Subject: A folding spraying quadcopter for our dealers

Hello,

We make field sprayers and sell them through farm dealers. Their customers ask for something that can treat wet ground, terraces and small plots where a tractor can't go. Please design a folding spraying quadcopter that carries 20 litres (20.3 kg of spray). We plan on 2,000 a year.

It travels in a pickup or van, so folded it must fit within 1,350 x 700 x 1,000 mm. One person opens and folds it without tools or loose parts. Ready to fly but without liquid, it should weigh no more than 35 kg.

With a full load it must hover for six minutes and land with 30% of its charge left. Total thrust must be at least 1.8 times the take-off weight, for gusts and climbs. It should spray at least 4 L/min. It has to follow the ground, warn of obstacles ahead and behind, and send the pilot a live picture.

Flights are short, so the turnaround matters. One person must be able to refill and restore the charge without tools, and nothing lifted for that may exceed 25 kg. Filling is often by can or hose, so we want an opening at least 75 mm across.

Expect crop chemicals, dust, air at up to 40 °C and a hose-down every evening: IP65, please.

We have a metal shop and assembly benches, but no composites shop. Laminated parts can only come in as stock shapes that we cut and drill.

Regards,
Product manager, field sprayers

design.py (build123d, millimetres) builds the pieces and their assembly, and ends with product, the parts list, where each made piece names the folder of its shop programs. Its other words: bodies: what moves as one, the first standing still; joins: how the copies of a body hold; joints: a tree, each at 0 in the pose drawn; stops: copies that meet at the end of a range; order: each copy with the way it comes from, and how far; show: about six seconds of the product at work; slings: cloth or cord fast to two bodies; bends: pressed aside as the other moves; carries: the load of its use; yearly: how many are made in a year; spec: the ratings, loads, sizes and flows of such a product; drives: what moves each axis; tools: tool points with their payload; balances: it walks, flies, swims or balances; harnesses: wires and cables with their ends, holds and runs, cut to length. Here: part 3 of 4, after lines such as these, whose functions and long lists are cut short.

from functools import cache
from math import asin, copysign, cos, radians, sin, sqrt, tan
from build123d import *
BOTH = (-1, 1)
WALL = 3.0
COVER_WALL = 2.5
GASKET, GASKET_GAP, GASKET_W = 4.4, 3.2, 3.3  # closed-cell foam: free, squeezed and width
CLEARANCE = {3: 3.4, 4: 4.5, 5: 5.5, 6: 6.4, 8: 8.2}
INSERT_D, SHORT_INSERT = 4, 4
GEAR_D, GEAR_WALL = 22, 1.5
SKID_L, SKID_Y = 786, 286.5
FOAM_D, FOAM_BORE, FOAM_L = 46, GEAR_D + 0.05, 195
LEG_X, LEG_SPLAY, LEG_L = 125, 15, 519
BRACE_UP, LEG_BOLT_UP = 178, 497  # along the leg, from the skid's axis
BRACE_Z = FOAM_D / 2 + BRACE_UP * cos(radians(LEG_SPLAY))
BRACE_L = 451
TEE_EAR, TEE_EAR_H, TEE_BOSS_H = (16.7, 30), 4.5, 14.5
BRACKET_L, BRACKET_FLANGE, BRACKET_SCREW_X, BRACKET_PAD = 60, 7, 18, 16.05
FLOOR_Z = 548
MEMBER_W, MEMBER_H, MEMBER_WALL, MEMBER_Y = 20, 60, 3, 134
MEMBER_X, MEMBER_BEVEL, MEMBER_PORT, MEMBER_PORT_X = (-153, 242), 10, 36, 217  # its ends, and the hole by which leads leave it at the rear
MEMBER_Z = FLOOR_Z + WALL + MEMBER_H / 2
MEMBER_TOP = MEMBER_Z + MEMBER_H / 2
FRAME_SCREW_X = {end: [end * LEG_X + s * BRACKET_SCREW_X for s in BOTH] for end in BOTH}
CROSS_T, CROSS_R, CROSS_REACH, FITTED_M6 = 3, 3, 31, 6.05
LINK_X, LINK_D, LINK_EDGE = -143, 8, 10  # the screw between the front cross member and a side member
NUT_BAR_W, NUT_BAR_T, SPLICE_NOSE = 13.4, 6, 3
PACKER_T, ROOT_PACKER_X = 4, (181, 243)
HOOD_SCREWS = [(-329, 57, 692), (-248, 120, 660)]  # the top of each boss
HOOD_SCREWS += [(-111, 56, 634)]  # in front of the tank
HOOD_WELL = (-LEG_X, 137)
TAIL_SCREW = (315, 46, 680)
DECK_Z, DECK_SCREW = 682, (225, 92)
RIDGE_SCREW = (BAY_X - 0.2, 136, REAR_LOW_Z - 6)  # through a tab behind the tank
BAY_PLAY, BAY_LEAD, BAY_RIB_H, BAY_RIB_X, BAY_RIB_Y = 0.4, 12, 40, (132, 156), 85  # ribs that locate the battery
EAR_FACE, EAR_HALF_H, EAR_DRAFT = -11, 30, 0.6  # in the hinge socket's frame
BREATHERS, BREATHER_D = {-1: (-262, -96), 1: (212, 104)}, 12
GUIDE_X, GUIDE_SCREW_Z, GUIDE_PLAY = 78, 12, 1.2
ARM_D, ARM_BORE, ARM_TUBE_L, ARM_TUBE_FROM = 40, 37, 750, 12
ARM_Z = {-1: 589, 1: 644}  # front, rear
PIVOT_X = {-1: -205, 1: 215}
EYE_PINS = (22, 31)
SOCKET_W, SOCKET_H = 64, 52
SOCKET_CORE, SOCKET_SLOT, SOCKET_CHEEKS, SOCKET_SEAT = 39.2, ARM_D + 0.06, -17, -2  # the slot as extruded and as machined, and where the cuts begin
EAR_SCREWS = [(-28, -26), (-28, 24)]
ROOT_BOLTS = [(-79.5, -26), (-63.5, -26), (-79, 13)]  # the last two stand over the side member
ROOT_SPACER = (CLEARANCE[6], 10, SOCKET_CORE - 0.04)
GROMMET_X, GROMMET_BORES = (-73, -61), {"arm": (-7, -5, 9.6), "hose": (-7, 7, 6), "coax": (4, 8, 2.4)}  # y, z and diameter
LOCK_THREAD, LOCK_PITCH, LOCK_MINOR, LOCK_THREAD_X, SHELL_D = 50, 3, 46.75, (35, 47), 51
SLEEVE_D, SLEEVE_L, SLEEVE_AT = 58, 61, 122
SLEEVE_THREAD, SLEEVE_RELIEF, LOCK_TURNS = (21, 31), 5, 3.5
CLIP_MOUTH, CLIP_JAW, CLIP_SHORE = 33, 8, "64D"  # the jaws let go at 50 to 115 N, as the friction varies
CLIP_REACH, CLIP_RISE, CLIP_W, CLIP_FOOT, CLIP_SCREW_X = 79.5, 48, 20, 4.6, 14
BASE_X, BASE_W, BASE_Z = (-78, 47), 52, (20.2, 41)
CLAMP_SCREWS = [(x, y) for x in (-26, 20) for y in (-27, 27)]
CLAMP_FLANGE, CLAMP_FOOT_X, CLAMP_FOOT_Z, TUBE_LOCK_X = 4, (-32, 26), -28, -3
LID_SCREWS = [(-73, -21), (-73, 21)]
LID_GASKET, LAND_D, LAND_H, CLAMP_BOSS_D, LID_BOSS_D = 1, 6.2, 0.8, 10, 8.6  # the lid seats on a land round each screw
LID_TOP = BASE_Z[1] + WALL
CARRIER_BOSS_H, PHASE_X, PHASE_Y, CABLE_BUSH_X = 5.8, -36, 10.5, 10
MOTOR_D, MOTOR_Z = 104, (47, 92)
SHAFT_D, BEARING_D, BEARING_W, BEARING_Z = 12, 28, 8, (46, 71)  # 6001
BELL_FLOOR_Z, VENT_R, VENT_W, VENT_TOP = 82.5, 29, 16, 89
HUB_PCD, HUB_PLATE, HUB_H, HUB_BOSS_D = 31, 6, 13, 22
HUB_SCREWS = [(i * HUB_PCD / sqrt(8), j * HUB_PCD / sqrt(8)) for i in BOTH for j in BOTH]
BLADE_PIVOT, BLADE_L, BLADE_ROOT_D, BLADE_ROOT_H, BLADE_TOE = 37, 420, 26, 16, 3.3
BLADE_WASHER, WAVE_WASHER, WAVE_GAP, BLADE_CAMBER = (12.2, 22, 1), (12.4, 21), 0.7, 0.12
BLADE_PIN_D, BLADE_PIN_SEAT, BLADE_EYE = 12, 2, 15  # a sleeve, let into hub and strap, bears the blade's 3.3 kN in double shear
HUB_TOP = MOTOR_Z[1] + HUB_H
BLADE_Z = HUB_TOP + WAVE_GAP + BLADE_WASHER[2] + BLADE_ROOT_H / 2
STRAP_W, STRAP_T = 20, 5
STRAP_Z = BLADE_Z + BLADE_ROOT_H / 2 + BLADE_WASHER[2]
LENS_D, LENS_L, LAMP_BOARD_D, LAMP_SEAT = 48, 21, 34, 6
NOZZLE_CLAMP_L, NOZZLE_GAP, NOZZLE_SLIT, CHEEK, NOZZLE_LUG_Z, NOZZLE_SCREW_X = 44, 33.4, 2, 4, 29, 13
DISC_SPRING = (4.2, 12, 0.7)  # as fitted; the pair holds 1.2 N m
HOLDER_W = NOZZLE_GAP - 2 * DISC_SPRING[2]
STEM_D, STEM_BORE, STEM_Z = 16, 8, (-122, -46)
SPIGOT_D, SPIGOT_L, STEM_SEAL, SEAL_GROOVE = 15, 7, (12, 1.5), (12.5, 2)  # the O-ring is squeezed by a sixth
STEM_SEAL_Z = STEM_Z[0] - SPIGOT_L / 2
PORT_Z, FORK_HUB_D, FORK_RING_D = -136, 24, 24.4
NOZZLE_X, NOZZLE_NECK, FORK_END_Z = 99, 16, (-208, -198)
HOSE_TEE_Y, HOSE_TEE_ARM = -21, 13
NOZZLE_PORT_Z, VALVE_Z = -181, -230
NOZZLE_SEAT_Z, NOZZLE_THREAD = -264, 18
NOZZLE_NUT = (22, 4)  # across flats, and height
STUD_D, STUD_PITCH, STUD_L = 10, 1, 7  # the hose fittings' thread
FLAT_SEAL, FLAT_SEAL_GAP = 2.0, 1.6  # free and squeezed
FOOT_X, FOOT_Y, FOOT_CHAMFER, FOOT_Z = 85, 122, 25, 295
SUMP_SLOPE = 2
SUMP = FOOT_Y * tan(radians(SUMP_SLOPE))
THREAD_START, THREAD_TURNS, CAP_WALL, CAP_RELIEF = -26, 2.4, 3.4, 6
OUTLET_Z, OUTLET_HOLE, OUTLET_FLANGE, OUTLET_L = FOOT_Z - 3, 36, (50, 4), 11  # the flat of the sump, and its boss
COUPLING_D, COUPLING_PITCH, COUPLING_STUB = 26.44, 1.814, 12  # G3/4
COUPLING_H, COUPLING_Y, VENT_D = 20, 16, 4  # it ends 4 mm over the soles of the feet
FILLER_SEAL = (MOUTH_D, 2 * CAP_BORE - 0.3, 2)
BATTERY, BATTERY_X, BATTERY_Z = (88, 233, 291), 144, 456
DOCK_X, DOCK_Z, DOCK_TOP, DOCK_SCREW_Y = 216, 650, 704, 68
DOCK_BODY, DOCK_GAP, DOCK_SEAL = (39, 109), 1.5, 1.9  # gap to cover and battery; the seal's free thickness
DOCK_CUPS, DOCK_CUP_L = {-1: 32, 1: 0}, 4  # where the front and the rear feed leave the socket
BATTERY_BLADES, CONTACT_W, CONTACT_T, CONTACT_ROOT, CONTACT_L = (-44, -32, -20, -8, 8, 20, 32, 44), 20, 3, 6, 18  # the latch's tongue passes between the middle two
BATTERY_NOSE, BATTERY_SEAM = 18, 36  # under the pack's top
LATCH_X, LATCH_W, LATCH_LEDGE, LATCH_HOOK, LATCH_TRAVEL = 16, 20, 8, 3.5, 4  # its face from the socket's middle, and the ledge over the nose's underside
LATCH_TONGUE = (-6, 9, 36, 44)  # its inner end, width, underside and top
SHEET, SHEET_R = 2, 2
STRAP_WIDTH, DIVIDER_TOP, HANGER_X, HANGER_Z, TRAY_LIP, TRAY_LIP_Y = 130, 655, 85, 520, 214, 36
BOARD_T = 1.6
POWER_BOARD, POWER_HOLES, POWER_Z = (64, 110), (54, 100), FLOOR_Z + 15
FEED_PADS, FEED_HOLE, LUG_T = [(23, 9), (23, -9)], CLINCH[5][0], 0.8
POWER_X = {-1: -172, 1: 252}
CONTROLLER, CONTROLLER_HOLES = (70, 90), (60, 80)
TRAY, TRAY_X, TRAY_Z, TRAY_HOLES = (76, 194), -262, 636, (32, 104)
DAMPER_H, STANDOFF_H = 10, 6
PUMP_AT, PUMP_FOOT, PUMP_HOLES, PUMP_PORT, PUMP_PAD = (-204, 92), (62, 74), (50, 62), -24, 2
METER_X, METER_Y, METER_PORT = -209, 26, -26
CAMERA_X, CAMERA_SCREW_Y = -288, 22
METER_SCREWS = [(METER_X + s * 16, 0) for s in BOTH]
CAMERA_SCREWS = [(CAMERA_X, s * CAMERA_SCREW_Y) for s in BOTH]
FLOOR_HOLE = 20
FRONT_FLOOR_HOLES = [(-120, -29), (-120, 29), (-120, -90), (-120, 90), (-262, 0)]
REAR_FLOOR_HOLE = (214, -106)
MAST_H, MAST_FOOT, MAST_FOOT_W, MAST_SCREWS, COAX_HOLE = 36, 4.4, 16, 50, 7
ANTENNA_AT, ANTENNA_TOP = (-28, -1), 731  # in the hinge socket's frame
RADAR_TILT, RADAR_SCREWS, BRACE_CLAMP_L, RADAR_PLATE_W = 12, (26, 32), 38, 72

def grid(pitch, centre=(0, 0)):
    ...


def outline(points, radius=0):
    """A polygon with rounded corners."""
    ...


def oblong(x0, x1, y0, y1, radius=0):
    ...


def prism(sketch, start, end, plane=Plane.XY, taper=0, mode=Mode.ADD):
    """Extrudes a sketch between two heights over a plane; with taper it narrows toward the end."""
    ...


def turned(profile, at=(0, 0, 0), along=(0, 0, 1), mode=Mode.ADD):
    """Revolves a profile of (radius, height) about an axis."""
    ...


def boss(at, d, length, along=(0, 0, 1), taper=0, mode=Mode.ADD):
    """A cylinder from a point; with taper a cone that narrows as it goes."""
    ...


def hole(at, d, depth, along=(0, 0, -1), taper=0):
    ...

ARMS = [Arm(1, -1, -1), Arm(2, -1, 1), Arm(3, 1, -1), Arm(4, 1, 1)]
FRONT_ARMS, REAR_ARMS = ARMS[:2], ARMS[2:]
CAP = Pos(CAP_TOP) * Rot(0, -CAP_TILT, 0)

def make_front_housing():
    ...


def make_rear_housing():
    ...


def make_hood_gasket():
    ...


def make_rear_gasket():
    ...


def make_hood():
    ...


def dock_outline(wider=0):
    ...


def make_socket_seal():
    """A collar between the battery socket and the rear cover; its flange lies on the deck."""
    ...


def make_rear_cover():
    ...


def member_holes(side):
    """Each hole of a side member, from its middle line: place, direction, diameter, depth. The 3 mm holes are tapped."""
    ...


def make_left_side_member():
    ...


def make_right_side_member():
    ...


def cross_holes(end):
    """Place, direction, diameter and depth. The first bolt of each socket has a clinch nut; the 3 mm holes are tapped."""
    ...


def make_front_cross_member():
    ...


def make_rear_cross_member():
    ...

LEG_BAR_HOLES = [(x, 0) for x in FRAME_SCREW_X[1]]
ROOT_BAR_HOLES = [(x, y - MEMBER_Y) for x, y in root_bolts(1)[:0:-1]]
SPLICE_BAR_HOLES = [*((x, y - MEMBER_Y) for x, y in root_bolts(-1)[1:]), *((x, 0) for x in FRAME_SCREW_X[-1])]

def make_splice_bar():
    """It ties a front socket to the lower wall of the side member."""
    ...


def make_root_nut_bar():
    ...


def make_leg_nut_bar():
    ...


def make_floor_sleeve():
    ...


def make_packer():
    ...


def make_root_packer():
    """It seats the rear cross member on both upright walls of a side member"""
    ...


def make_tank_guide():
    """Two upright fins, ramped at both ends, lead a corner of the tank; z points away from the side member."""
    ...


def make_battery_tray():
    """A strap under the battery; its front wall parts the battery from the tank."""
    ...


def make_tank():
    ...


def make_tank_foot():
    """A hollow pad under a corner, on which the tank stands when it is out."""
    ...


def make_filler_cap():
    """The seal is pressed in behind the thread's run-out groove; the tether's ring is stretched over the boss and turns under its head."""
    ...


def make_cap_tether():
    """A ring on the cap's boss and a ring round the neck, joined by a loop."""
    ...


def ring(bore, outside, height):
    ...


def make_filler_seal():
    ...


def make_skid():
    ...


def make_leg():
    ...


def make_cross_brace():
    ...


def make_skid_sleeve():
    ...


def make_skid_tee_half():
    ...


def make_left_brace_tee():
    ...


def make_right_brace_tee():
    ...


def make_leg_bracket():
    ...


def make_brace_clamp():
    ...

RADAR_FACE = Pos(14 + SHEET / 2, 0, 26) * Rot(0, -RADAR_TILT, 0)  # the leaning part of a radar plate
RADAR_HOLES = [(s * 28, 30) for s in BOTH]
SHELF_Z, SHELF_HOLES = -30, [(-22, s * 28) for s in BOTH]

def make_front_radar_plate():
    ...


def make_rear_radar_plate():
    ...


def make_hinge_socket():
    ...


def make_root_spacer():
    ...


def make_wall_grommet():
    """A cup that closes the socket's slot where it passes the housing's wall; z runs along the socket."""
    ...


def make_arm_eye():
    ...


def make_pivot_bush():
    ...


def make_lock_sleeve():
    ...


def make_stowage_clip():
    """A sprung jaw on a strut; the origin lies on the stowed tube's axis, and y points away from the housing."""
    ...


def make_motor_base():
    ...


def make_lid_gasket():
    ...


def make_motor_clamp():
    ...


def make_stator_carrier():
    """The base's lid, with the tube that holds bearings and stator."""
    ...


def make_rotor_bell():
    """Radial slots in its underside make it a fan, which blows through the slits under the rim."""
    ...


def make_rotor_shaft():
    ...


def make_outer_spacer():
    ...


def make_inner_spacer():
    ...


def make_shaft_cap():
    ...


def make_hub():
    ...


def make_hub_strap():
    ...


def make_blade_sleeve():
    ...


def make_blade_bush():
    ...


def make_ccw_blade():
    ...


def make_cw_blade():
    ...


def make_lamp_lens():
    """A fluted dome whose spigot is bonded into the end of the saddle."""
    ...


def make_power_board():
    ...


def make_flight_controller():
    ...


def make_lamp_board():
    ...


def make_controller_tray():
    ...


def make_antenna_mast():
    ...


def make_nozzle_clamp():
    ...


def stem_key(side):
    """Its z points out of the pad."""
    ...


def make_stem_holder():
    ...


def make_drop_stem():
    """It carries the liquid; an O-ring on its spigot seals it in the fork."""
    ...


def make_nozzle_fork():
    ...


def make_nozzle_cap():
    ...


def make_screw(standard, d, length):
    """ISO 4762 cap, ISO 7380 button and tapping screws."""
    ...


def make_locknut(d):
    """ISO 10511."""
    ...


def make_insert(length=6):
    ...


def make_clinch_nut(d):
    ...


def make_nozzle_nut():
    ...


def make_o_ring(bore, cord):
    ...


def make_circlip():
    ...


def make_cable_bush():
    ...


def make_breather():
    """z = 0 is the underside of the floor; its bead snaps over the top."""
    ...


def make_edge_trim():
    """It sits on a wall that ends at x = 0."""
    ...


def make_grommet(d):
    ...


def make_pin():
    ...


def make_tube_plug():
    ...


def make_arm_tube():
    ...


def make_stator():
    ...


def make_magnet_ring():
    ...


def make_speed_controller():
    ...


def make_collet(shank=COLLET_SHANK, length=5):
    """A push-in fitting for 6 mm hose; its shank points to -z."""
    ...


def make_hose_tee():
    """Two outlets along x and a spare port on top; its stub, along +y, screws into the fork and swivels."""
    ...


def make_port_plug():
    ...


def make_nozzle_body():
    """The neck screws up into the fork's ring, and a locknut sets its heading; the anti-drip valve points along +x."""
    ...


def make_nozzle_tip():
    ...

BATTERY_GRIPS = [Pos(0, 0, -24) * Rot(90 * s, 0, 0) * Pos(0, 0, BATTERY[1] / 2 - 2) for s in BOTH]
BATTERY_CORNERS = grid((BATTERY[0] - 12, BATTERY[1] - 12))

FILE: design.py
def make_battery():
    """The nose at +x plugs down onto the socket, whose latch stands in a recess at its back."""
    length, width, high = BATTERY
    x, y, seam, under, top = length / 2, width / 2, high - BATTERY_SEAM, DOCK_TOP - BATTERY_Z, high - BATTERY_NOSE
    nose = outline([(x - 9, -78), (x + 22, -78), (x + 48, -48), (x + 48, 48), (x + 22, 78), (x - 9, 78)])
    ledge, recess = DOCK_X + LATCH_X - BATTERY_X - BAY_PLAY, LATCH_W / 2 + 1
    with BuildPart() as part:
        prism(oblong(-x, x, -y, y, 7), 0, high)
        chamfer(part.edges().group_by(Axis.Z)[-1], 4)
        chamfer(part.edges().group_by(Axis.Z)[0], 2.5)
        with BuildPart(mode=Mode.SUBTRACT):
            prism(oblong(-x, x, -y, y), seam - 0.4, seam + 0.4)
            prism(oblong(0.8 - x, x - 0.8, 0.8 - y, y - 0.8, 6.2), seam - 1, seam + 1, mode=Mode.SUBTRACT)
        for cx, cy in BATTERY_CORNERS:
            prism(oblong(cx - copysign(5, cx), 2 * cx, cy - copysign(5, cy), 2 * cy, 4), seam + 5, high, mode=Mode.SUBTRACT)
            boss((cx, cy, seam + 5), 5.5, 2, taper=20)
        prism(nose, under, top - 7)
        prism(nose, top - 7, top, taper=35)
        prism(oblong(ledge, x + 50, -recess, recess), under, top, mode=Mode.SUBTRACT)
        prism(oblong(ledge - 11, x + 60, -recess - 7, recess + 7, 4), under + LATCH_LEDGE, top, mode=Mode.SUBTRACT)
        for s in BOTH:
            prism(oblong(-14, 14, s * 68, s * 98, 3), high, high + 6)
            for rib in (-24, 0, 24):
                prism(oblong(rib - 6, rib + 6, 20, high - 56, 3), s * y, s * (y - 2), Plane.XZ, mode=Mode.SUBTRACT)
            prism(oblong(-14, 14, s * 72, s * 98, 3), high + 6, high + 11.5)
            prism(oblong(-10, 10, s * 76, s * 94), high + 6, high + 12, mode=Mode.SUBTRACT)
        with Locations([(DOCK_X - BATTERY_X, blade, under) for blade in BATTERY_BLADES]):
            Box(CONTACT_W, CONTACT_T - 0.06, 2 * CONTACT_ROOT, mode=Mode.SUBTRACT)
        add([Pos(0, 0, high) * piece for piece in (make_battery_handle(), *(place * make_battery_grip() for place in BATTERY_GRIPS))], mode=Mode.SUBTRACT)
    return part.part


def make_battery_handle():
    with BuildPart() as part:
        arch = [(-94, 6), (-72, 6), (-52, 14), (52, 14), (72, 6), (94, 6)]
        prism(outline([*arch, *((y, z + 4) for y, z in arch[::-1])]), -10, 10, Plane.YZ)
        for s in BOTH:
            turned([(0, 7), (3, 7), (3, 3), (6, 3), (6, 0), (0, 0)], (0, s * 83, 0))
    return part.part


def make_battery_blade():
    with BuildPart() as part:
        prism(oblong(-CONTACT_W / 2, CONTACT_W / 2, -CONTACT_T / 2, CONTACT_T / 2), -CONTACT_L, CONTACT_ROOT)
        chamfer(part.edges().group_by(Axis.Z)[0], 1)
    return part.part


def make_battery_gauge():
    with BuildPart() as part:
        prism(oblong(-39, -19, -30, 30, 2), 0, 1)
        boss((-29, -16, 1), 9, 1)
        for y in range(-2, 23, 8):
            prism(oblong(-33, -25, y - 1.5, y + 1.5), 1, 0.6, mode=Mode.SUBTRACT)
    return part.part


def make_battery_grip():
    with BuildPart() as part:
        prism(oblong(-20, 20, -7, 7, 2), -2, 2.5)
        prism(oblong(-22, 22, -9, 9, 2), -4, -2)
    return part.part


def make_battery_latch():
    """The socket's sprung slider: the pack's nose pushes it back on the way down, and a thumb does to let the pack go."""
    (end, width, foot, shoulder), back = LATCH_TONGUE, DOCK_BODY[0] / 2
    hook, top = DOCK_TOP + LATCH_LEDGE + 0.4 - DOCK_Z, BATTERY_Z + BATTERY[2] - BATTERY_NOSE - DOCK_Z
    side = [(LATCH_X, foot), (back, foot), (back, top - 4), (LATCH_X, top - 1), (LATCH_X, hook + 9), (LATCH_X - LATCH_HOOK, hook + 1.5), (LATCH_X - LATCH_HOOK, hook), (LATCH_X, hook)]
    with BuildPart() as part:
        prism(outline(side), -LATCH_W / 2, LATCH_W / 2, Plane.XZ)
        prism(oblong(end, back, -width / 2, width / 2), foot, shoulder)
    return part.part


def make_battery_socket():
    (end, width, foot, shoulder), top, half = LATCH_TONGUE, DOCK_TOP - DOCK_GAP - DOCK_Z, CONTACT_T / 2
    with BuildPart() as part:
        prism(oblong(-12, 12, -DOCK_SCREW_Y - 7, DOCK_SCREW_Y + 7, 5), 0, 4)
        prism(dock_outline(), 0, top)
        for y in BATTERY_BLADES:
            prism(oblong(-12, 12, y - half, y + half), top, top - CONTACT_L, mode=Mode.SUBTRACT)
            prism(oblong(-13.5, 13.5, y - half - 1.5, y + half + 1.5), top, top - 2.5, taper=30, mode=Mode.SUBTRACT)
        prism(oblong(end, 30, -width / 2 - 0.1, width / 2 + 0.1), foot - 0.05, shoulder + 0.1, mode=Mode.SUBTRACT)
        prism(oblong(LATCH_X, 30, -LATCH_W / 2 - 0.2, LATCH_W / 2 + 0.2), foot - 0.05, top, mode=Mode.SUBTRACT)
        for s in BOTH:
            hole((0, s * DOCK_SCREW_Y, 4), CLEARANCE[3], 4)
            for y in DOCK_CUPS.values():
                boss((0, y + s * 6, 0), 8, DOCK_CUP_L, (0, 0, -1))
    return part.part


def make_pump():
    """It hangs from its foot at z = 0; the inlet points to +x and the outlet to -x."""
    with BuildPart() as part:
        prism(oblong(-31, 31, -37, 37, 6), 0, -3)
        prism(oblong(-26, 26, -25, 25, 8), -3, -44)
        turned([(0, -44), (22, -44), (22, -52), (26, -54), (26, -78), (23, -81), (0, -81)])
        boss((25, 0, PUMP_PORT), 17, 9, (1, 0, 0))
        boss((-25, 0, PUMP_PORT), 14, 9, (-1, 0, 0))
        for x, y in grid(PUMP_HOLES):
            hole((x, y, 0), 4, 3)
    return part.part


def make_pump_pad():
    with BuildPart() as part:
        with BuildSketch():
            RectangleRounded(*PUMP_FOOT, 6)
            with GridLocations(*PUMP_HOLES, 2, 2):
                Circle(2, mode=Mode.SUBTRACT)
        extrude(amount=PUMP_PAD)
    return part.part


def make_flow_meter():
    """Two channels, each with an inlet at -x and two outlets at +x."""
    with BuildPart() as part:
        prism(oblong(-24, 24, -40, 40, 5), 0, -4)
        for s in BOTH:
            prism(oblong(-22, 22, s * 10, s * 42, 5), -4, -38)
            boss((-21, s * METER_Y, METER_PORT), 14, 8, (-1, 0, 0))
            for t in BOTH:
                boss((21, s * METER_Y + t * 6.5, METER_PORT), 12, 9, (1, 0, 0))
        for x, y in METER_SCREWS:
            hole((x - METER_X, y, 0), 4, 4)
    return part.part


def make_camera():
    """It looks along -x, between two lamps."""
    with BuildPart() as part:
        prism(oblong(-20, 7, -30, 30, 4), 0, -4)
        with BuildSketch(Plane.YZ.offset(-10)):
            with Locations((0, -17)):
                SlotOverall(96, 32)
        extrude(amount=-26)
        for y, d in ((-32, 22), (0, 16), (32, 22)):
            boss((-36, y, -17), d, 3, (-1, 0, 0), 20)
        for s in BOTH:
            hole((0, s * CAMERA_SCREW_Y, 0), 4, 4)
    return part.part


def make_radar():
    """It looks along +x from the leaning part of its plate."""
    with BuildPart() as part:
        prism(oblong(-36, 36, 8, 46, 5), 0, 10, Plane.YZ)
        prism(oblong(-45, 45, -26, 56, 8), 10, 28, Plane.YZ, 8)
        for y, z in RADAR_HOLES:
            hole((0, y, z), 3, 8, (1, 0, 0))
    return part.part


def make_terrain_radar():
    with BuildPart() as part:
        prism(oblong(-38, 30, -54, 54, 8), 0, -7)
        prism(oblong(-35, 27, -50, 50, 8), -7, -19, taper=8)
        for x, y in SHELF_HOLES:
            hole((x, y, 0), 3, 8)
    return part.part


def make_module(length, width, high):
    with BuildPart() as part:
        prism(oblong(-length / 2, length / 2, -width / 2, width / 2, 4), 0, high)
        chamfer(part.edges().group_by(Axis.Z)[-1], 1.5)
    return part.part


def make_antenna():
    with BuildPart() as part:
        high = ANTENNA_TOP - ARM_Z[-1] - EAR_HALF_H - MAST_H
        turned([(0, -8), (4, -8), (4, 0), (9, 0), (16, 6), (16, 10), (10.5, 14), (11, high - 2), (9, high), (0, high)])
    return part.part


def make_spacer_post(d, high):
    """A post with an M3 stud below and an M3 thread above: damper or standoff."""
    with BuildPart() as part:
        boss((0, 0, 0), d, high)
        boss((0, 0, 0), 3, 6, (0, 0, -1))
        hole((0, 0, high), 3, 5.2)
    return part.part


def make_strainer():
    """It stands on the coupling's stub, and comes out with it."""
    # The mesh in its windows is left off
    with BuildPart() as part:
        turned([(6, 0), (11, 0), (10, 32), (0, 32), (0, 31), (9, 31), (10, 1), (6, 1)])
        for along in ((1, 0, 0), (0, 1, 0)):
            for z in (6, 20):
                hole(Vector(0, 0, z) - Vector(along) * 15, 9, 30, along)
    return part.part


def make_outlet_boss():
    """z = 0 is the tank's floor."""
    (flange, high), bore, spigot = OUTLET_FLANGE, COUPLING_D / 2, OUTLET_HOLE / 2 - 0.05
    with BuildPart() as part:
        turned([(bore, -high), (flange / 2, -high), (flange / 2, 0), (spigot, 0), (spigot, OUTLET_L - high), (bore, OUTLET_L - high)])
    return part.part


def make_vent_valve():
    """z = 0 is the top of the cap's boss."""
    r = VENT_D / 2 + 0.15
    with BuildPart() as part:
        turned([(1.2, 0.8), (4, 0.8), (4, 0), (r, 0), (r, -2.6), (r + 0.3, -2.7), (1.6, -7), (1.2, -7)])
    return part.part


def make_coupling():
    """Its stub screws up into the outlet boss and swivels; two self-sealing 12 mm ports point to -x."""
    middle = -COUPLING_H / 2
    with BuildPart() as part:
        boss((0, 0, 0), COUPLING_D, COUPLING_STUB)
        prism(oblong(-18, 18, -COUPLING_Y - 11, COUPLING_Y + 11, 5), 0, -COUPLING_H)
        for s in BOTH:
            boss((-11, s * COUPLING_Y, middle), 19, 19, (-1, 0, 0))
            hole((4, s * COUPLING_Y, middle), 7.5, 34, (-1, 0, 0))
        hole((0, -COUPLING_Y - 5, middle), 9, 2 * COUPLING_Y + 10, (0, 1, 0))
        hole((0, 0, COUPLING_STUB), 12, COUPLING_STUB + 1 - middle)
    return part.part


# ---------------------------------------------------------------- places

OVER = Rot(180, 0, 0)
TO_X, TO_Y, FROM_X, FROM_Y = Rot(0, 90, 0), Rot(-90, 0, 0), Rot(0, -90, 0), Rot(90, 0, 0)  # turn z to +x, +y, -x and -y
TEES = [frame for a in ARMS for frame in (a.leg * FROM_Y, a.leg * Pos(0, 0, BRACE_UP) * Rot(0, 90, 180))]
TEE_EARS = [tee * Rot(0, 0, -LEG_SPLAY * (k % 2)) * Pos(s * TEE_EAR[0], TEE_EAR[1]) for k, tee in enumerate(TEES) for s in BOTH]
BRACES = [Pos(end * LEG_X, 0, BRACE_Z) * Rot(0, 0, 90 - 90 * end) for end in BOTH]
MEMBERS = [Pos(0, side * MEMBER_Y, MEMBER_Z) for side in BOTH]
MEMBER_PORTS = {side: Pos(MEMBER_PORT_X, side * (MEMBER_Y - MEMBER_W / 2 + MEMBER_WALL), MEMBER_Z) * Rot(-90 * side, 0, 0) for side in BOTH}
BAR_OFF = MEMBER_H / 2 - MEMBER_WALL - NUT_BAR_T / 2
BARS = {s: [member * Pos(0, 0, s * BAR_OFF) * turn for member, turn in zip(MEMBERS, (OVER, Pos()))] for s in BOTH}  # against the lower and the upper wall
GUIDES = [member * Rot(0, 0, 90 + 90 * side) * Pos(end * GUIDE_X, MEMBER_W / 2) * TO_Y * Rot(0, 0, 90 - 90 * end) for member, side in zip(MEMBERS, BOTH) for end in BOTH]
CROSS_TOP = SOCKET_H / 2 + CROSS_T
PACKERS = [(LINK_X, side * MEMBER_Y, MEMBER_TOP) for side in BOTH]
ROOT_PACKERS = [member * Pos(0, 0, (MEMBER_H + PACKER_T) / 2) * turn for member, turn in zip(MEMBERS, (OVER, Pos()))]
FRAME_SCREWS = [(x, a.side * MEMBER_Y) for a in ARMS for x in FRAME_SCREW_X[a.end]]
RIDGE_SEATS = [Pos(RIDGE_SCREW[0] + 0.1, side * RIDGE_SCREW[1], RIDGE_SCREW[2]) * FROM_X for side in BOTH]
SKID_ENDS = [Pos(0, side * SKID_Y, FOAM_D / 2) * Rot(0, 90 * end, 0) for side in BOTH for end in BOTH]
POWER_BOARDS = {end: Pos(POWER_X[end], 0, POWER_Z) for end in BOTH}
TRAY_TOP = Pos(TRAY_X, 0, TRAY_Z + SHEET)
CONTROLLER_AT = TRAY_TOP * Pos(0, 0, STANDOFF_H)
GNSS, RADIO = (56, 36, 16), (48, 30, 13)
GNSS_AT, RADIO_AT = TRAY_TOP * Pos(0, 77), TRAY_TOP * Pos(0, -77)

PUMPS = [Pos(PUMP_AT[0], side * PUMP_AT[1], FLOOR_Z - PUMP_PAD + 0.3) for side in BOTH]
METER, CAMERA, DOCK = Pos(METER_X, 0, FLOOR_Z), Pos(CAMERA_X, 0, FLOOR_Z), Pos(DOCK_X, 0, DOCK_Z)
BATTERY_TOP = Pos(BATTERY_X, 0, BATTERY_Z + BATTERY[2])
TANK_FEET = [Pos(0, 0, FOOT_Z - SUMP) * Rot(j * SUMP_SLOPE, 0, 0) * Pos(i * 64, j * 103) * Rot(0, 0, -45 * i * j) for i in BOTH for j in BOTH]
OUTLET = Pos(0, 0, OUTLET_Z)
COUPLING = OUTLET * Pos(0, 0, -OUTLET_FLANGE[1] - FLAT_SEAL_GAP) * Rot(0, 0, -90)
MASTS = [a.on_ear(*ANTENNA_AT, EAR_HALF_H) for a in FRONT_ARMS]
COVER_SCREWS = [(x, side * y, z) for x, y, z in [*HOOD_SCREWS, TAIL_SCREW] for side in BOTH]
BOARD_SCREWS = [(x, y, POWER_Z) for end in BOTH for x, y in grid(POWER_HOLES, (POWER_X[end], 0))]
DAMPERS = [(x, y, TRAY_Z - DAMPER_H) for x, y in grid(TRAY_HOLES, (TRAY_X, 0))]
DOCK_SCREWS = [(DOCK_X, side * DOCK_SCREW_Y, DOCK_Z) for side in BOTH]
INSERTS = sorted(COVER_SCREWS + BOARD_SCREWS + DAMPERS + DOCK_SCREWS)

if __name__ == "__main__":

    def copies(piece, places):
        return [place * piece for place in places]

    def cap_screw(d, length):
        return make_screw("ISO4762", d, length)

    def button_screw(d, length):
        return make_screw("ISO7380", d, length)

    def tapping_screw(d, length):
        return make_screw("TAPPING", d, length)

    assembly = Compound(children=[
        Pos() * make_front_housing(),  # Front housing-1
        Pos() * make_rear_housing(),  # Rear housing-1
        Pos() * make_hood(),  # Hood-1
        Pos() * make_rear_cover(),  # Rear cover-1
        Pos() * make_hood_gasket(),  # Hood gasket-1
        Pos() * make_rear_gasket(),  # Rear gasket-1
        Pos(DOCK_X, 0, DECK_Z) * make_socket_seal(),  # Socket seal-1
        *copies(make_insert(), map(Pos, INSERTS)),  # Insert
        *copies(button_screw(3, 8), [Pos(x, y, z + 2) for x, y, z in COVER_SCREWS]),  # Cover screw
        *copies(button_screw(3, 5), [Pos(HOOD_WELL[0], s * HOOD_WELL[1], MEMBER_TOP + 2) for s in BOTH]),  # Hood screw
        *copies(make_insert(SHORT_INSERT), RIDGE_SEATS),  # Ridge insert
        *copies(button_screw(3, 6), [seat * Pos(0, 0, COVER_WALL + 0.05) for seat in RIDGE_SEATS]),  # Ridge screw
        *copies(button_screw(3, 12), [Pos(DECK_SCREW[0], s * DECK_SCREW[1], DECK_Z) for s in BOTH]),  # Deck screw
        *copies(make_breather(), [Pos(*place, FLOOR_Z) for place in BREATHERS.values()]),  # Breather
        *copies(make_floor_sleeve(), [Pos(x, y, FLOOR_Z + WALL / 2) for x, y in FRAME_SCREWS]),  # Floor sleeve
        *copies(make_grommet(FLOOR_HOLE), [Pos(x, y, FLOOR_Z + WALL) for x, y in [*FRONT_FLOOR_HOLES, REAR_FLOOR_HOLE]]),  # Floor grommet
        MEMBERS[0] * make_left_side_member(),  # Left side member-1
        MEMBERS[1] * make_right_side_member(),  # Right side member-1
        *copies(make_splice_bar(), BARS[-1]),  # Splice bar
        *copies(make_leg_nut_bar(), BARS[-1]),  # Leg nut bar
        *copies(make_root_nut_bar(), BARS[1]),  # Root nut bar
        *copies(make_grommet(MEMBER_PORT), MEMBER_PORTS.values()),  # Member grommet
        *copies(make_edge_trim(), [Pos(MEMBER_X[0], s * (MEMBER_Y - (MEMBER_W - MEMBER_WALL) / 2), MEMBER_Z) for s in BOTH]),  # Edge trim
        Pos(PIVOT_X[-1], 0, ARM_Z[-1]) * Rot(0, 0, 180) * make_front_cross_member(),  # Front cross member-1
        Pos(PIVOT_X[1], 0, ARM_Z[1]) * make_rear_cross_member(),  # Rear cross member-1
        *copies(make_packer(), map(Pos, PACKERS)),  # Packer
        *copies(make_root_packer(), ROOT_PACKERS),  # Root packer
        *copies(cap_screw(LINK_D, 20), [Pos(LINK_X, s * MEMBER_Y, ARM_Z[-1] + CROSS_TOP) for s in BOTH]),  # Link screw
        *copies(make_locknut(LINK_D), [Pos(LINK_X, s * MEMBER_Y, MEMBER_TOP - MEMBER_WALL) * OVER for s in BOTH]),  # Link nut
        *copies(make_tank_guide(), GUIDES),  # Tank guide
        *copies(button_screw(3, 6), [g * Pos(0, s * GUIDE_SCREW_Z, WALL) for g in GUIDES for s in BOTH]),  # Guide screw
        Pos() * make_battery_tray(),  # Battery tray-1
        *copies(button_screw(3, 5), [Pos(HANGER_X, s * MEMBER_Y, FLOOR_Z + WALL - SHEET) * OVER for s in BOTH]),  # Hanger screw
        *copies(tapping_screw(3.5, 9.5), [Pos(TRAY_LIP - 8, s * TRAY_LIP_Y, FLOOR_Z - SHEET) * OVER for s in BOTH]),  # Tray screw
        *copies(make_stowage_clip(), [a.clip for a in ARMS]),  # Stowage clip
        *copies(cap_screw(3, 12), [a.clip * Pos(s * CLIP_SCREW_X, CLIP_FOOT - CLIP_REACH, -CLIP_RISE) * TO_Y for a in ARMS for s in BOTH]),  # Clip screw
        *copies(make_locknut(3), [a.clip * Pos(s * CLIP_SCREW_X, -WALL - CLIP_REACH, -CLIP_RISE) * FROM_Y for a in ARMS for s in BOTH]),  # Clip nut
        *copies(make_leg_bracket(), [a.bracket for a in ARMS]),  # Leg bracket
        *copies(cap_screw(6, 20), [Pos(x, y, FLOOR_Z - BRACKET_FLANGE) * OVER for x, y in FRAME_SCREWS]),  # Frame screw
        *copies(make_leg(), [a.leg * Pos(0, 0, GEAR_D / 2) for a in ARMS]),  # Leg
        *copies(cap_screw(4, 40), [a.leg * Pos(0, BRACKET_PAD, LEG_BOLT_UP) * TO_Y for a in ARMS]),  # Leg screw
        *copies(make_locknut(4), [a.leg * Pos(0, -BRACKET_PAD, LEG_BOLT_UP) * FROM_Y for a in ARMS]),  # Leg nut
        *copies(make_skid(), [end * Pos(0, 0, 3 - SKID_L / 2) * Rot(0, 0, side * LEG_SPLAY) for end, side in zip(SKID_ENDS[1::2], BOTH)]),  # Skid
        *copies(make_skid_sleeve(), [end * Pos(0, 0, SKID_L / 2 - FOAM_L) for end in SKID_ENDS]),  # Skid sleeve
        *copies(make_tube_plug(), [end * Pos(0, 0, SKID_L / 2 - 3) for end in SKID_ENDS]),  # Tube plug
        *copies(make_cross_brace(), [b * TO_Y * Pos(0, 0, -BRACE_L / 2) for b in BRACES]),  # Cross brace
        *copies(make_skid_tee_half(), [t * turn for t in TEES[::2] for turn in (Pos(), Rot(0, 180, 0))]),  # Skid tee half
        *copies(make_left_brace_tee(), TEES[1::2]),  # Left brace tee
        *copies(make_right_brace_tee(), [t * Rot(0, 180, 0) for t in TEES[1::2]]),  # Right brace tee
        *copies(cap_screw(3, 14), [e * Pos(0, 0, TEE_EAR_H) for e in TEE_EARS]),  # Tee screw
        *copies(button_screw(3, 35), [t * Pos(0, 0, TEE_BOSS_H) for t in TEES]),  # Tee cross screw
        *copies(make_locknut(3), [e * OVER * Pos(0, 0, TEE_EAR_H) for e in TEE_EARS] + [t * OVER * Pos(0, 0, TEE_BOSS_H) for t in TEES]),  # Tee nut
        *copies(make_brace_clamp(), [b * TO_Y * Rot(0, 0, turn) for b in BRACES for turn in (-90, 90)]),  # Brace clamp
        BRACES[0] * make_front_radar_plate(),  # Front radar plate-1
        BRACES[1] * make_rear_radar_plate(),  # Rear radar plate-1
        *copies(cap_screw(4, 40), [b * Pos(14 + SHEET, y, z) * TO_X for b in BRACES for y, z in grid(RADAR_SCREWS)]),  # Brace screw
        *copies(make_locknut(4), [b * Pos(-14, y, z) * FROM_X for b in BRACES for y, z in grid(RADAR_SCREWS)]),  # Brace nut
        *copies(make_radar(), [b * RADAR_FACE * Pos(SHEET / 2, 0) for b in BRACES]),  # Obstacle radar
        BRACES[0] * Pos(0, 0, SHELF_Z - SHEET / 2) * make_terrain_radar(),  # Terrain radar-1
        *copies(button_screw(3, 8), [b * RADAR_FACE * Pos(-SHEET / 2, y, z) * FROM_X for b in BRACES for y, z in RADAR_HOLES]
            + [BRACES[0] * Pos(x, y, SHELF_Z + SHEET / 2) for x, y in SHELF_HOLES]),  # Radar screw
        *copies(make_power_board(), POWER_BOARDS.values()),  # Power board
        *copies(button_screw(3, 8), [Pos(x, y, z + BOARD_T) for x, y, z in BOARD_SCREWS]),  # Board screw
        *copies(make_clinch_nut(5), [board * Pos(pad) * OVER for board in POWER_BOARDS.values() for pad in FEED_PADS]),  # Feed nut
        *copies(cap_screw(5, 8), [board * Pos(*pad, BOARD_T + LUG_T) for board in POWER_BOARDS.values() for pad in FEED_PADS]),  # Feed screw
        DOCK * make_battery_socket(),  # Battery socket-1
        DOCK * make_battery_latch(),  # Battery latch-1
        *copies(cap_screw(3, 10), [Pos(x, y, z + 4) for x, y, z in DOCK_SCREWS]),  # Battery socket screw
        *copies(make_spacer_post(10, DAMPER_H), map(Pos, DAMPERS)),  # Damper
        Pos(TRAY_X, 0, TRAY_Z) * make_controller_tray(),  # Controller tray-1
        *copies(make_spacer_post(5.5, STANDOFF_H), [TRAY_TOP * Pos(x, y) for x, y in grid(CONTROLLER_HOLES)]),  # Standoff
        *copies(make_locknut(3), [TRAY_TOP * Pos(x, y, -SHEET) * OVER for x, y in grid(CONTROLLER_HOLES)]),  # Standoff nut
        CONTROLLER_AT * make_flight_controller(),  # Flight controller-1
        *copies(button_screw(3, 6), [TRAY_TOP * Pos(x, y) for x, y in grid(TRAY_HOLES)]
            + [CONTROLLER_AT * Pos(x, y, BOARD_T) for x, y in grid(CONTROLLER_HOLES)]),  # Controller screw
        GNSS_AT * make_module(*GNSS),  # Satellite receiver-1
        RADIO_AT * make_module(*RADIO),  # Radio receiver-1
        *copies(ring(4, COAX_HOLE + 0.4, 10), [m * Pos(0, 0, -10.3) for m in MASTS]),  # Coax bush
        *copies(make_antenna_mast(), MASTS),  # Antenna mast
        *copies(make_antenna(), [m * Pos(0, 0, MAST_H) for m in MASTS]),  # Antenna
        CAMERA * make_camera(),  # Camera-1
        *copies(make_pump_pad(), PUMPS),  # Pump pad
        *copies(make_pump(), PUMPS),  # Pump
        METER * make_flow_meter(),  # Flow meter-1
        *copies(tapping_screw(3.5, 13), [p * Pos(x, y, -3) * OVER for p in PUMPS for x, y in grid(PUMP_HOLES)]
            + [Pos(x, y, FLOOR_Z - 4) * OVER for x, y in METER_SCREWS + CAMERA_SCREWS]),  # Belly screw
        *copies(make_hinge_socket(), [a.socket for a in ARMS]),  # Hinge socket
        *copies(make_wall_grommet(), [a.socket * Plane.YZ.offset(GROMMET_X[0]).location for a in ARMS]),  # Wall grommet
        *copies(make_root_spacer(), [a.on_ear(*ROOT_BOLTS[2], -ROOT_SPACER[2] / 2) for a in ARMS]),  # Root spacer
        *copies(make_clinch_nut(6), [a.on_ear(*ROOT_BOLTS[0], -CROSS_TOP) * OVER for a in ARMS]),  # Root nut
        *copies(cap_screw(6, 65), [a.on_ear(x, y, CROSS_TOP) for a in ARMS for x, y in ROOT_BOLTS[: 2 - a.end]]),  # Root bolt
        *copies(cap_screw(6, 70), [a.on_ear(x, y, CROSS_TOP) for a in REAR_ARMS for x, y in ROOT_BOLTS[1:]]),  # Long root bolt
        *copies(button_screw(4, 16),
            [a.on_ear(x, y, EAR_HALF_H + (MAST_FOOT if a.end < 0 else GASKET_GAP + COVER_WALL)) for a in ARMS for x, y in EAR_SCREWS]),  # Ear screw
        *copies(cap_screw(8, 65), [a.pivot * Pos(0, 0, SOCKET_H / 2) for a in ARMS]),  # Pivot bolt
        *copies(make_locknut(8), [a.pivot * Pos(0, 0, -SOCKET_H / 2) * OVER for a in ARMS]),  # Pivot nut
        *copies(make_arm_eye(), [a.tube for a in ARMS]),  # Arm eye
        *copies(make_pivot_bush(), [a.pivot for a in ARMS]),  # Pivot bush
        *copies(make_arm_tube(), [a.tube for a in ARMS]),  # Arm tube
        *copies(make_pin(), [a.tube * Pos(x, 6.2 - ARM_D / 2) * FROM_Y for a in ARMS for x in EYE_PINS]),  # Eye pin
        *copies(make_lock_sleeve(), [a.upright * Pos(SLEEVE_AT, 0) * TO_X for a in ARMS]),  # Lock sleeve
        *copies(make_motor_base(), [a.motor for a in ARMS]),  # Motor base
        *copies(make_motor_clamp(), [a.motor for a in ARMS]),  # Motor clamp
        *copies(cap_screw(4, 50), [a.motor * Pos(x, y, -CLAMP_FLANGE) * OVER for a in ARMS for x, y in CLAMP_SCREWS]),  # Motor clamp screw
        *copies(button_screw(4, 10), [a.motor * Pos(TUBE_LOCK_X, 0, CLAMP_FOOT_Z) * OVER for a in ARMS]),  # Tube lock screw
        *copies(make_speed_controller(), [a.motor for a in ARMS]),  # Speed controller
        *copies(make_cable_bush(), [a.motor * Pos(CABLE_BUSH_X + 5, 0) * FROM_X for a in ARMS]),  # Cable bush
        *copies(make_lamp_lens(), [a.lamp for a in ARMS]),  # Lamp lens
        *copies(make_lamp_board(), [a.lamp * Pos(0, 0, LAMP_SEAT - BOARD_T) for a in ARMS]),  # Lamp board
        *copies(make_lid_gasket(), [a.motor * Pos(0, 0, BASE_Z[1] - LAND_H) for a in ARMS]),  # Lid gasket
        *copies(make_stator_carrier(), [a.motor for a in ARMS]),  # Stator carrier
        *copies(make_grommet(FLOOR_HOLE), [a.motor * Pos(PHASE_X, PHASE_Y, LID_TOP) for a in ARMS]),  # Phase grommet
        *copies(make_circlip(), [a.motor * Pos(0, 0, BEARING_Z[0] - 0.05) for a in ARMS]),  # Circlip
        *copies(button_screw(4, 10), [a.motor * Pos(x, y, LID_TOP) for a in ARMS for x, y in LID_SCREWS]),  # Carrier screw
        *copies(make_stator(), [a.motor for a in ARMS]),  # Stator
        *copies(ring(17.2, BEARING_D, BEARING_W), [a.motor * Pos(0, 0, z) for a in ARMS for z in BEARING_Z]),  # Bearing outer ring
        *copies(ring(SHAFT_D, 17.1, BEARING_W), [a.motor * Pos(0, 0, z) for a in ARMS for z in BEARING_Z]),  # Bearing inner ring
        *copies(make_outer_spacer(), [a.motor * Pos(0, 0, BEARING_Z[0] + BEARING_W) for a in ARMS]),  # Outer spacer
        *copies(make_inner_spacer(), [a.motor * Pos(0, 0, BEARING_Z[0] + BEARING_W) for a in ARMS]),  # Inner spacer
        *copies(make_rotor_shaft(), [a.motor for a in ARMS]),  # Rotor shaft
        *copies(make_shaft_cap(), [a.motor * Pos(0, 0, BEARING_Z[0] - 2) for a in ARMS]),  # Shaft cap
        *copies(button_screw(5, 10), [a.motor * Pos(0, 0, BEARING_Z[0] - 2) * OVER for a in ARMS]),  # Shaft screw
        *copies(make_rotor_bell(), [a.motor for a in ARMS]),  # Rotor bell
        *copies(make_magnet_ring(), [a.motor for a in ARMS]),  # Magnet ring
        *copies(make_hub(), [a.motor * Pos(0, 0, MOTOR_Z[1]) for a in ARMS]),  # Hub
        *copies(cap_screw(4, 14), [a.motor * Pos(x, y, MOTOR_Z[1] + HUB_PLATE) for a in ARMS for x, y in HUB_SCREWS]),  # Hub screw
        *copies(make_blade_sleeve(), [b * Pos(0, 0, -WAVE_GAP / 2) for a in ARMS for b in a.blades]),  # Blade sleeve
        *copies(ring(*WAVE_WASHER, WAVE_GAP), [b * Pos(0, 0, HUB_TOP - BLADE_Z) for a in ARMS for b in a.blades]),  # Wave washer
        *copies(make_blade_bush(), [b for a in ARMS for b in a.blades]),  # Blade bush
        *copies(ring(*BLADE_WASHER),
            [b * Pos(0, 0, z) for a in ARMS for z in (-BLADE_ROOT_H / 2 - BLADE_WASHER[2], BLADE_ROOT_H / 2) for b in a.blades]),  # Blade washer
        *copies(make_cw_blade(), [b for a in ARMS if a.hand > 0 for b in a.blades]),  # CW blade
        *copies(make_ccw_blade(), [b for a in ARMS if a.hand < 0 for b in a.blades]),  # CCW blade
        *copies(make_hub_strap(), [a.motor * Pos(0, 0, STRAP_Z) for a in ARMS]),  # Hub strap
        *copies(button_screw(8, 35), [a.motor * Pos(0, s * BLADE_PIVOT, STRAP_Z + STRAP_T) for a in ARMS for s in BOTH]),  # Blade bolt
        *copies(make_nozzle_clamp(), [a.collar for a in ARMS]),  # Nozzle clamp
        *copies(cap_screw(4, 14), [a.collar * Pos(s * NOZZLE_SCREW_X, -7, NOZZLE_LUG_Z) * FROM_Y for a in ARMS for s in BOTH]),  # Nozzle clamp screw
        *copies(button_screw(4, 16), [a.stem * turn * Pos(0, 0, HOLDER_W / 2 - CHEEK) * OVER for a in ARMS for turn in (FROM_X, TO_X)]),  # Nozzle hinge screw
        *copies(ring(*DISC_SPRING), [a.stem * turn * Pos(0, 0, HOLDER_W / 2) for a in ARMS for turn in (FROM_X, TO_X)]),  # Disc spring
        *copies(make_locknut(4), [a.stem * turn * Pos(0, 0, NOZZLE_CLAMP_L / 2) for a in ARMS for turn in (FROM_X, TO_X)]),  # Nozzle hinge nut
        *copies(make_stem_holder(), [a.stem for a in ARMS]),  # Stem holder
        *copies(make_drop_stem(), [a.stem for a in ARMS]),  # Drop stem
        *copies(make_o_ring(*STEM_SEAL), [a.stem * Pos(0, 0, STEM_SEAL_Z) for a in ARMS]),  # Stem O-ring
        *copies(make_insert(SHORT_INSERT), [a.stem * stem_key(side) for a in ARMS for side in BOTH]),  # Stem insert
        *copies(button_screw(3, 6), [a.stem * stem_key(side) for a in ARMS for side in BOTH]),  # Stem screw
        *copies(make_nozzle_fork(), [a.stem for a in ARMS]),  # Nozzle fork
        *copies(make_collet(STUD_D, STUD_L), [a.stem * Pos(0, 0, STEM_Z[1]) for a in ARMS]),  # Stem collet
        *copies(make_collet(), [a.tee * turn * Pos(0, 0, HOSE_TEE_ARM) for a in ARMS for turn in (TO_X, FROM_X)]),  # Tee collet
        *copies(make_hose_tee(), [a.tee for a in ARMS]),  # Hose tee
        *copies(make_port_plug(), [a.tee * Pos(0, 0, HOSE_TEE_ARM) for a in ARMS]),  # Port plug
        *copies(make_nozzle_body(), [n for a in ARMS for n in a.nozzles]),  # Nozzle body
        *copies(make_nozzle_nut(), [n * Pos(0, 0, FORK_END_Z[0] - NOZZLE_NUT[1]) for a in ARMS for n in a.nozzles]),  # Nozzle nut
        *copies(make_collet(), [n * Pos(-NOZZLE_NECK / 2, 0, NOZZLE_PORT_Z) * FROM_X for a in ARMS for n in a.nozzles]),  # Nozzle collet
        *copies(ring(8, 15, FLAT_SEAL), [n * Pos(0, 0, NOZZLE_SEAT_Z) for a in ARMS for n in a.nozzles]),  # Tip seal
        *copies(make_nozzle_tip(), [n * Pos(0, 0, NOZZLE_SEAT_Z) for a in ARMS for n in a.nozzles]),  # Nozzle tip
        *copies(make_nozzle_cap(), [n * Pos(0, 0, NOZZLE_SEAT_Z) for a in ARMS for n in a.nozzles]),  # Nozzle cap
        Pos() * make_tank(),  # Tank-1
        *copies(make_tank_foot(), TANK_FEET),  # Tank foot
        CAP * Pos(0, 0, -CAP_WALL - FILLER_SEAL[2]) * make_filler_seal(),  # Filler seal-1
        CAP * make_filler_cap(),  # Filler cap-1
        CAP * Pos(0, 0, 7) * make_vent_valve(),  # Vent valve-1
        CAP * make_cap_tether(),  # Cap tether-1
        OUTLET * make_outlet_boss(),  # Outlet boss-1
        COUPLING * Pos(0, 0, COUPLING_STUB) * make_strainer(),  # Strainer-1
        COUPLING * ring(27, 34, FLAT_SEAL),  # Coupling seal-1
        COUPLING * make_coupling(),  # Tank coupling-1
        Pos(BATTERY_X, 0, BATTERY_Z) * make_battery(),  # Battery-1
        BATTERY_TOP * make_battery_handle(),  # Battery handle-1
        *copies(make_battery_blade(), [Pos(DOCK_X, y, DOCK_TOP) for y in BATTERY_BLADES]),  # Battery contact
        BATTERY_TOP * make_battery_gauge(),  # Battery gauge-1
        *copies(make_battery_grip(), [BATTERY_TOP * place for place in BATTERY_GRIPS]),  # Battery grip
    ])


# ---------------------------------------------------------------- product


def made(folder, material, finish, **more):
    return {"folder": folder, "material": material, "finish": finish, **more}


def bought(name, finish, material, grams, **more):
    return {"bought": name, "finish": finish, "material": material, "grams": grams, **more}


def standard(name, finish="blackened steel"):
    """Fasteners are A2 stainless, bright or black."""
    return {"bought": name, "finish": finish, "material": STAINLESS}


def thread(male, d, pitch, start, length, along=(0, 0, 1)):
    return {"male": male, "d": d, "pitch": pitch, "from": list(start), "to": list(Vector(start) + Vector(along) * length)}


STAINLESS, STEEL = "stainless steel 304", "structural steel S355"
NYLON, ALLOY, DIE_CAST, SHEET_ALLOY = "PA6-GF30", "aluminium 6061-T6", "aluminium A380", "aluminium 5052-H32"
BLACK, ORANGE, GREEN, BLUE = "#1c1c1c plastic", "#ff7d14 plastic", "#1ed21e plastic", "#2222dc plastic"
BLACK_METAL, ANODISED, RUBBER = "#202020 paint", "#202020 anodised", "black rubber"
MOTOR = "frameless outrunner motor 9625, 36N42P, 100 rpm/V, 14S 52 V, 1950 W, 5.5 N m rated at 40 °C, 10 N m peak"
PACK = "smart lithium battery 14S 51.8 V 22 Ah, 400 A, with protection board, thermistor and on-off switch"
SOCKET = "drop-in battery socket 60 V 400 A, eight floating blade contacts, anti-spark, with sprung latch and two pairs of AWG6 leads"
TANK_OUTLET = "swivel tank outlet G3/4 with 50 mesh stainless strainer and twin self-sealing quick couplings for 12 mm hose"
COLLET = "push-in cartridge for 6 mm hose, barbed 10 mm shank, FKM seal"  # the barbs are left off

PIECES = {
    "Front housing": made("front_housing", NYLON, BLACK),
    "Rear housing": made("rear_housing", NYLON, BLACK),
    "Hood": made("hood", "ASA", ORANGE),
    "Rear cover": made("rear_cover", "ASA", ORANGE),
    "Hood gasket": made("hood_gasket", "foam", RUBBER),
    "Rear gasket": made("rear_gasket", "foam", RUBBER),
    "Socket seal": made("socket_seal", "silicone", RUBBER),
    **{f"{name} side member": made(f"{name.lower()}_side_member", ALLOY, ANODISED, threads=[
        thread(False, 3, 0.5, place, MEMBER_WALL, along) for place, along, d, _ in member_holes(side) if d == 3]) for name, side in (("Left", -1), ("Right", 1))},
    **{name: made(name.lower().replace(" ", "_"), material, finish, threads=[thread(False, 6, 1, (x, y, -NUT_BAR_T / 2), NUT_BAR_T) for x, y in holes])
        for name, holes, material, finish in (
            ("Splice bar", SPLICE_BAR_HOLES, STEEL, "zinc steel"),
            ("Leg nut bar", LEG_BAR_HOLES, STAINLESS, "stainless steel"),
            ("Root nut bar", ROOT_BAR_HOLES, STAINLESS, "stainless steel"))},
    "Front cross member": made("front_cross_member", SHEET_ALLOY, ANODISED),
    "Rear cross member": made("rear_cross_member", SHEET_ALLOY, ANODISED, threads=[
        thread(False, 3, 0.5, place, CROSS_T, along) for place, along, d, _ in cross_holes(1) if d == 3]),
    "Floor sleeve": made("floor_sleeve", ALLOY, ANODISED),
    "Packer": made("packer", ALLOY, ANODISED),
    "Root packer": made("root_packer", ALLOY, ANODISED),
    "Root spacer": made("root_spacer", ALLOY, ANODISED),
    "Wall grommet": made("wall_grommet", "rubber EPDM", RUBBER),
    "Tank guide": made("tank_guide", NYLON, BLACK),
    "Battery tray": made("battery_tray", SHEET_ALLOY, ANODISED),
    "Stowage clip": made("stowage_clip", "TPU", BLACK, shore=CLIP_SHORE),
    "Leg bracket": made("leg_bracket", DIE_CAST, BLACK_METAL),
    "Leg": made("leg", ALLOY, ANODISED),
    "Skid": made("skid", ALLOY, ANODISED),
    "Cross brace": made("cross_brace", ALLOY, ANODISED),
    "Skid sleeve": made("skid_sleeve", "foam", RUBBER),
    "Skid tee half": made("skid_tee_half", NYLON, BLACK),
    "Left brace tee": made("left_brace_tee", NYLON, BLACK),
    "Right brace tee": made("right_brace_tee", NYLON, BLACK),
    "Brace clamp": made("brace_clamp", ALLOY, ANODISED),
    "Front radar plate": made("front_radar_plate", SHEET_ALLOY, ANODISED),
    "Rear radar plate": made("rear_radar_plate", SHEET_ALLOY, ANODISED),
    "Power board": made("power_board", "FR4", "green plastic"),
    "Flight controller": made("flight_controller", "FR4", "green plastic"),
    "Lamp board": made("lamp_board", "FR4", "white plastic"),
    "Controller tray": made("controller_tray", SHEET_ALLOY, ANODISED),
    "Antenna mast": made("antenna_mast", NYLON, BLACK, threads=[thread(False, 8, 1, (0, 0, MAST_H), -9)]),
    "Pump pad": made("pump_pad", "rubber EPDM", RUBBER),
    "Hinge socket": made("hinge_socket", ALLOY, ANODISED, threads=[
        thread(True, LOCK_THREAD, LOCK_PITCH, (LOCK_THREAD_X[0], 0, 0), LOCK_THREAD_X[1] - LOCK_THREAD_X[0], (1, 0, 0)),
        *(thread(False, 4, 0.7, (x, y, s * SOCKET_H / 2), -s * (9 if y < 0 else (SOCKET_H - SOCKET_CORE) / 2)) for x, y in EAR_SCREWS for s in BOTH)]),
    "Arm eye": made("arm_eye", DIE_CAST, BLACK_METAL),
    "Pivot bush": made("pivot_bush", "phosphor bronze", "bronze"),
    "Lock sleeve": made("lock_sleeve", NYLON, BLACK, threads=[
        thread(False, LOCK_THREAD, LOCK_PITCH, (0, 0, SLEEVE_THREAD[0] - 2), SLEEVE_THREAD[1] - SLEEVE_THREAD[0] + 2)]),
    "Motor base": made("motor_base", DIE_CAST, BLACK_METAL, threads=[thread(False, 4, 0.7, (x, y, BASE_Z[1]), -10) for x, y in LID_SCREWS]),
    "Motor clamp": made("motor_clamp", ALLOY, ANODISED, threads=[thread(False, 4, 0.7, (TUBE_LOCK_X, 0, CLAMP_FOOT_Z), 8)]),
    "Stator carrier": made("stator_carrier", DIE_CAST, BLACK_METAL, threads=[thread(False, 4, 0.7, (x, y, BASE_Z[1]), CARRIER_BOSS_H) for x, y in CLAMP_SCREWS]),
    "Lid gasket": made("lid_gasket", "rubber EPDM", RUBBER),
    "Outer spacer": made("outer_spacer", ALLOY, "aluminium"),
    "Inner spacer": made("inner_spacer", ALLOY, "aluminium"),
    "Rotor shaft": made("rotor_shaft", "stainless steel 303", "stainless steel", threads=[thread(False, 5, 0.8, (0, 0, BEARING_Z[0] + 0.3), 10)]),
    "Shaft cap": made("shaft_cap", STAINLESS, "stainless steel"),
    "Rotor bell": made("rotor_bell", ALLOY, ANODISED, threads=[thread(False, 4, 0.7, (x, y, MOTOR_Z[1]), BELL_FLOOR_Z - MOTOR_Z[1]) for x, y in HUB_SCREWS]),
    "Hub": made("hub", "aluminium 7075-T6", ANODISED, threads=[thread(False, 8, 1.25, (0, s * BLADE_PIVOT, 0), HUB_H - BLADE_PIN_SEAT) for s in BOTH]),

    "Hub strap": made("hub_strap", ALLOY, ANODISED),
    "Blade sleeve": made("blade_sleeve", "stainless steel 303", "stainless steel"),
    "Blade bush": made("blade_bush", "phosphor bronze", "bronze"),
    "CW blade": made("cw_blade", NYLON, "#2a2a2a plastic"),
    "CCW blade": made("ccw_blade", NYLON, "#2a2a2a plastic"),
    "Lamp lens": made("lamp_lens", "PC", "clear"),
    "Nozzle clamp": made("nozzle_clamp", ALLOY, ANODISED, threads=[thread(False, 4, 0.7, (s * NOZZLE_SCREW_X, 1, NOZZLE_LUG_Z), 6, (0, 1, 0)) for s in BOTH]),
    "Stem holder": made("stem_holder", NYLON, BLACK),
    "Drop stem": made("drop_stem", ALLOY, ANODISED, threads=[thread(False, STUD_D, STUD_PITCH, (0, 0, STEM_Z[1]), -STUD_L - 2)]),
    "Nozzle fork": made("nozzle_fork", "PP-GF30", BLACK, threads=[
        thread(False, STUD_D, STUD_PITCH, (0, -FORK_HUB_D / 2, PORT_Z), 5.5, (0, 1, 0)),
        *(thread(False, NOZZLE_THREAD, 1.5, (s * NOZZLE_X, 0, FORK_END_Z[0]), 10) for s in BOTH)]),
    "Nozzle cap": made("nozzle_cap", "acetal (POM)", GREEN, threads=[thread(False, NOZZLE_THREAD, 1.5, (0, 0, 11), -8.5)]),
    "Tank": made("tank", "HDPE", "#ececec plastic"),
    "Tank foot": made("tank_foot", "HDPE", "#3a3a3a plastic"),
    "Filler cap": made("filler_cap", "PP", "#282828 plastic"),
    "Filler seal": made("filler_seal", "rubber EPDM", RUBBER),
    "Cap tether": made("cap_tether", "rubber EPDM", RUBBER),
    "Arm tube": bought("roll-wrapped carbon fibre tube 40 x 37, cut to 750 and drilled", "#2b2b2b plastic", "carbon fibre", 210),
    "Stator": bought(MOTOR, "copper", "copper", 750),
    "Magnet ring": bought(MOTOR, BLACK_METAL, "steel", 240),
    "Speed controller": bought("potted FOC speed controller 14S, 120 A, 150 A peak, with 12 V lamp output", "dark grey plastic", "plastic", 110),
    "Bearing outer ring": {"bought": "BEARING 6001"},
    "Bearing inner ring": {"bought": "BEARING 6001"},
    "Battery": bought(PACK, "#9aa5aa plastic", "plastic", 7825),
    "Battery handle": bought(PACK, BLACK, "plastic", 45),
    "Battery contact": bought(PACK, "brass", "copper", 9),
    "Battery gauge": bought(PACK, BLACK, "plastic", 5),
    "Battery grip": bought(PACK, BLACK, "plastic", 5),
    "Battery socket": bought(SOCKET, "#303030 plastic", "plastic", 230),
    "Battery latch": bought(SOCKET, "#9aa5aa plastic", "acetal (POM)", 7),
    "Pump": bought("brushless diaphragm pump 14S 52 V 60 W, 4 L/min, 5 bar, with controller", BLACK, "plastic", 340),
    "Flow meter": bought("two-channel turbine flow meter 5 V, 8 mm inlets, twin 6 mm outlets", BLACK, "plastic", 95),
    "Camera": bought("FPV camera 12 V 3 W with two lamps, IP67", BLACK, "plastic", 95),
    "Obstacle radar": bought("24 GHz obstacle radar 12 V 1.5 W, CAN, IP67", BLACK, "plastic", 130,
        threads=[thread(False, 3, 0.5, (0, y, z), 8, (1, 0, 0)) for y, z in RADAR_HOLES]),
    "Terrain radar": bought("24 GHz terrain radar 12 V 1.5 W, CAN, IP67", BLACK, "plastic", 110, threads=[thread(False, 3, 0.5, (x, y, 0), -8) for x, y in SHELF_HOLES]),
    "Satellite receiver": bought("dual-antenna RTK receiver with compass, 5 V 1 W", "dark grey plastic", "plastic", 45),
    "Radio receiver": bought("2.4 GHz radio with control, two-way telemetry and video link, with aerial, 5 V 2.5 W", "dark grey plastic", "plastic", 30),
    "Antenna": bought("helical GNSS antenna, M8 x 1 stud", BLACK, "plastic", 30, threads=[thread(True, 8, 1, (0, 0, 0), -8)]),
    # The controller's tray rides on these below the rotors' lowest speed
    "Damper": bought("silicone gel bobbin mount 10 x 10, M3 male-female, 1.5 N/mm, loss factor 0.4", RUBBER, "steel", 3,
        threads=[thread(True, 3, 0.5, (0, 0, 0), -6), thread(False, 3, 0.5, (0, 0, DAMPER_H), -5.2)]),
    "Standoff": bought("spacer post M3 x 6, male-female", "brass", "brass", 1,
        threads=[thread(True, 3, 0.5, (0, 0, 0), -6), thread(False, 3, 0.5, (0, 0, STANDOFF_H), -5.2)]),
    # The grommets' membranes, which the leads pierce, are drawn as open bores
    "Member grommet": bought("open cable grommet for a 36 mm hole in a 3 mm wall", RUBBER, "rubber EPDM", 3),
    "Phase grommet": bought("membrane cable grommet for a 20 mm hole in a 3 mm wall", RUBBER, "rubber EPDM", 2),
    "Floor grommet": bought("membrane cable grommet for a 20 mm hole in a 3 mm wall", RUBBER, "rubber EPDM", 2),
    "Cable bush": bought("sealing bush for a 37 mm bore and a 9 mm bundle", RUBBER, "rubber EPDM", 10),
    "Coax bush": bought("cable sleeve 4 x 10 for a 7 mm hole", RUBBER, "rubber EPDM", 0.4),
    "Tube plug": bought("plug for 22 x 1.5 tube", RUBBER, "rubber EPDM", 5),
    "Edge trim": bought("self-adhesive edge trim for a 3 mm wall, cut to 38", RUBBER, "rubber EPDM", 1),
    "Breather": bought("snap-in breather and drain plug with ePTFE membrane for a 12 mm hole, IP66", BLACK, "PA6", 1),
    "Stem collet": bought("push-in stud fitting for 6 mm hose, M10 x 1 with sealing coat, inside hexagon", BLUE, "acetal (POM)", 2,
        threads=[thread(True, STUD_D, STUD_PITCH, (0, 0, 0), -STUD_L)]),
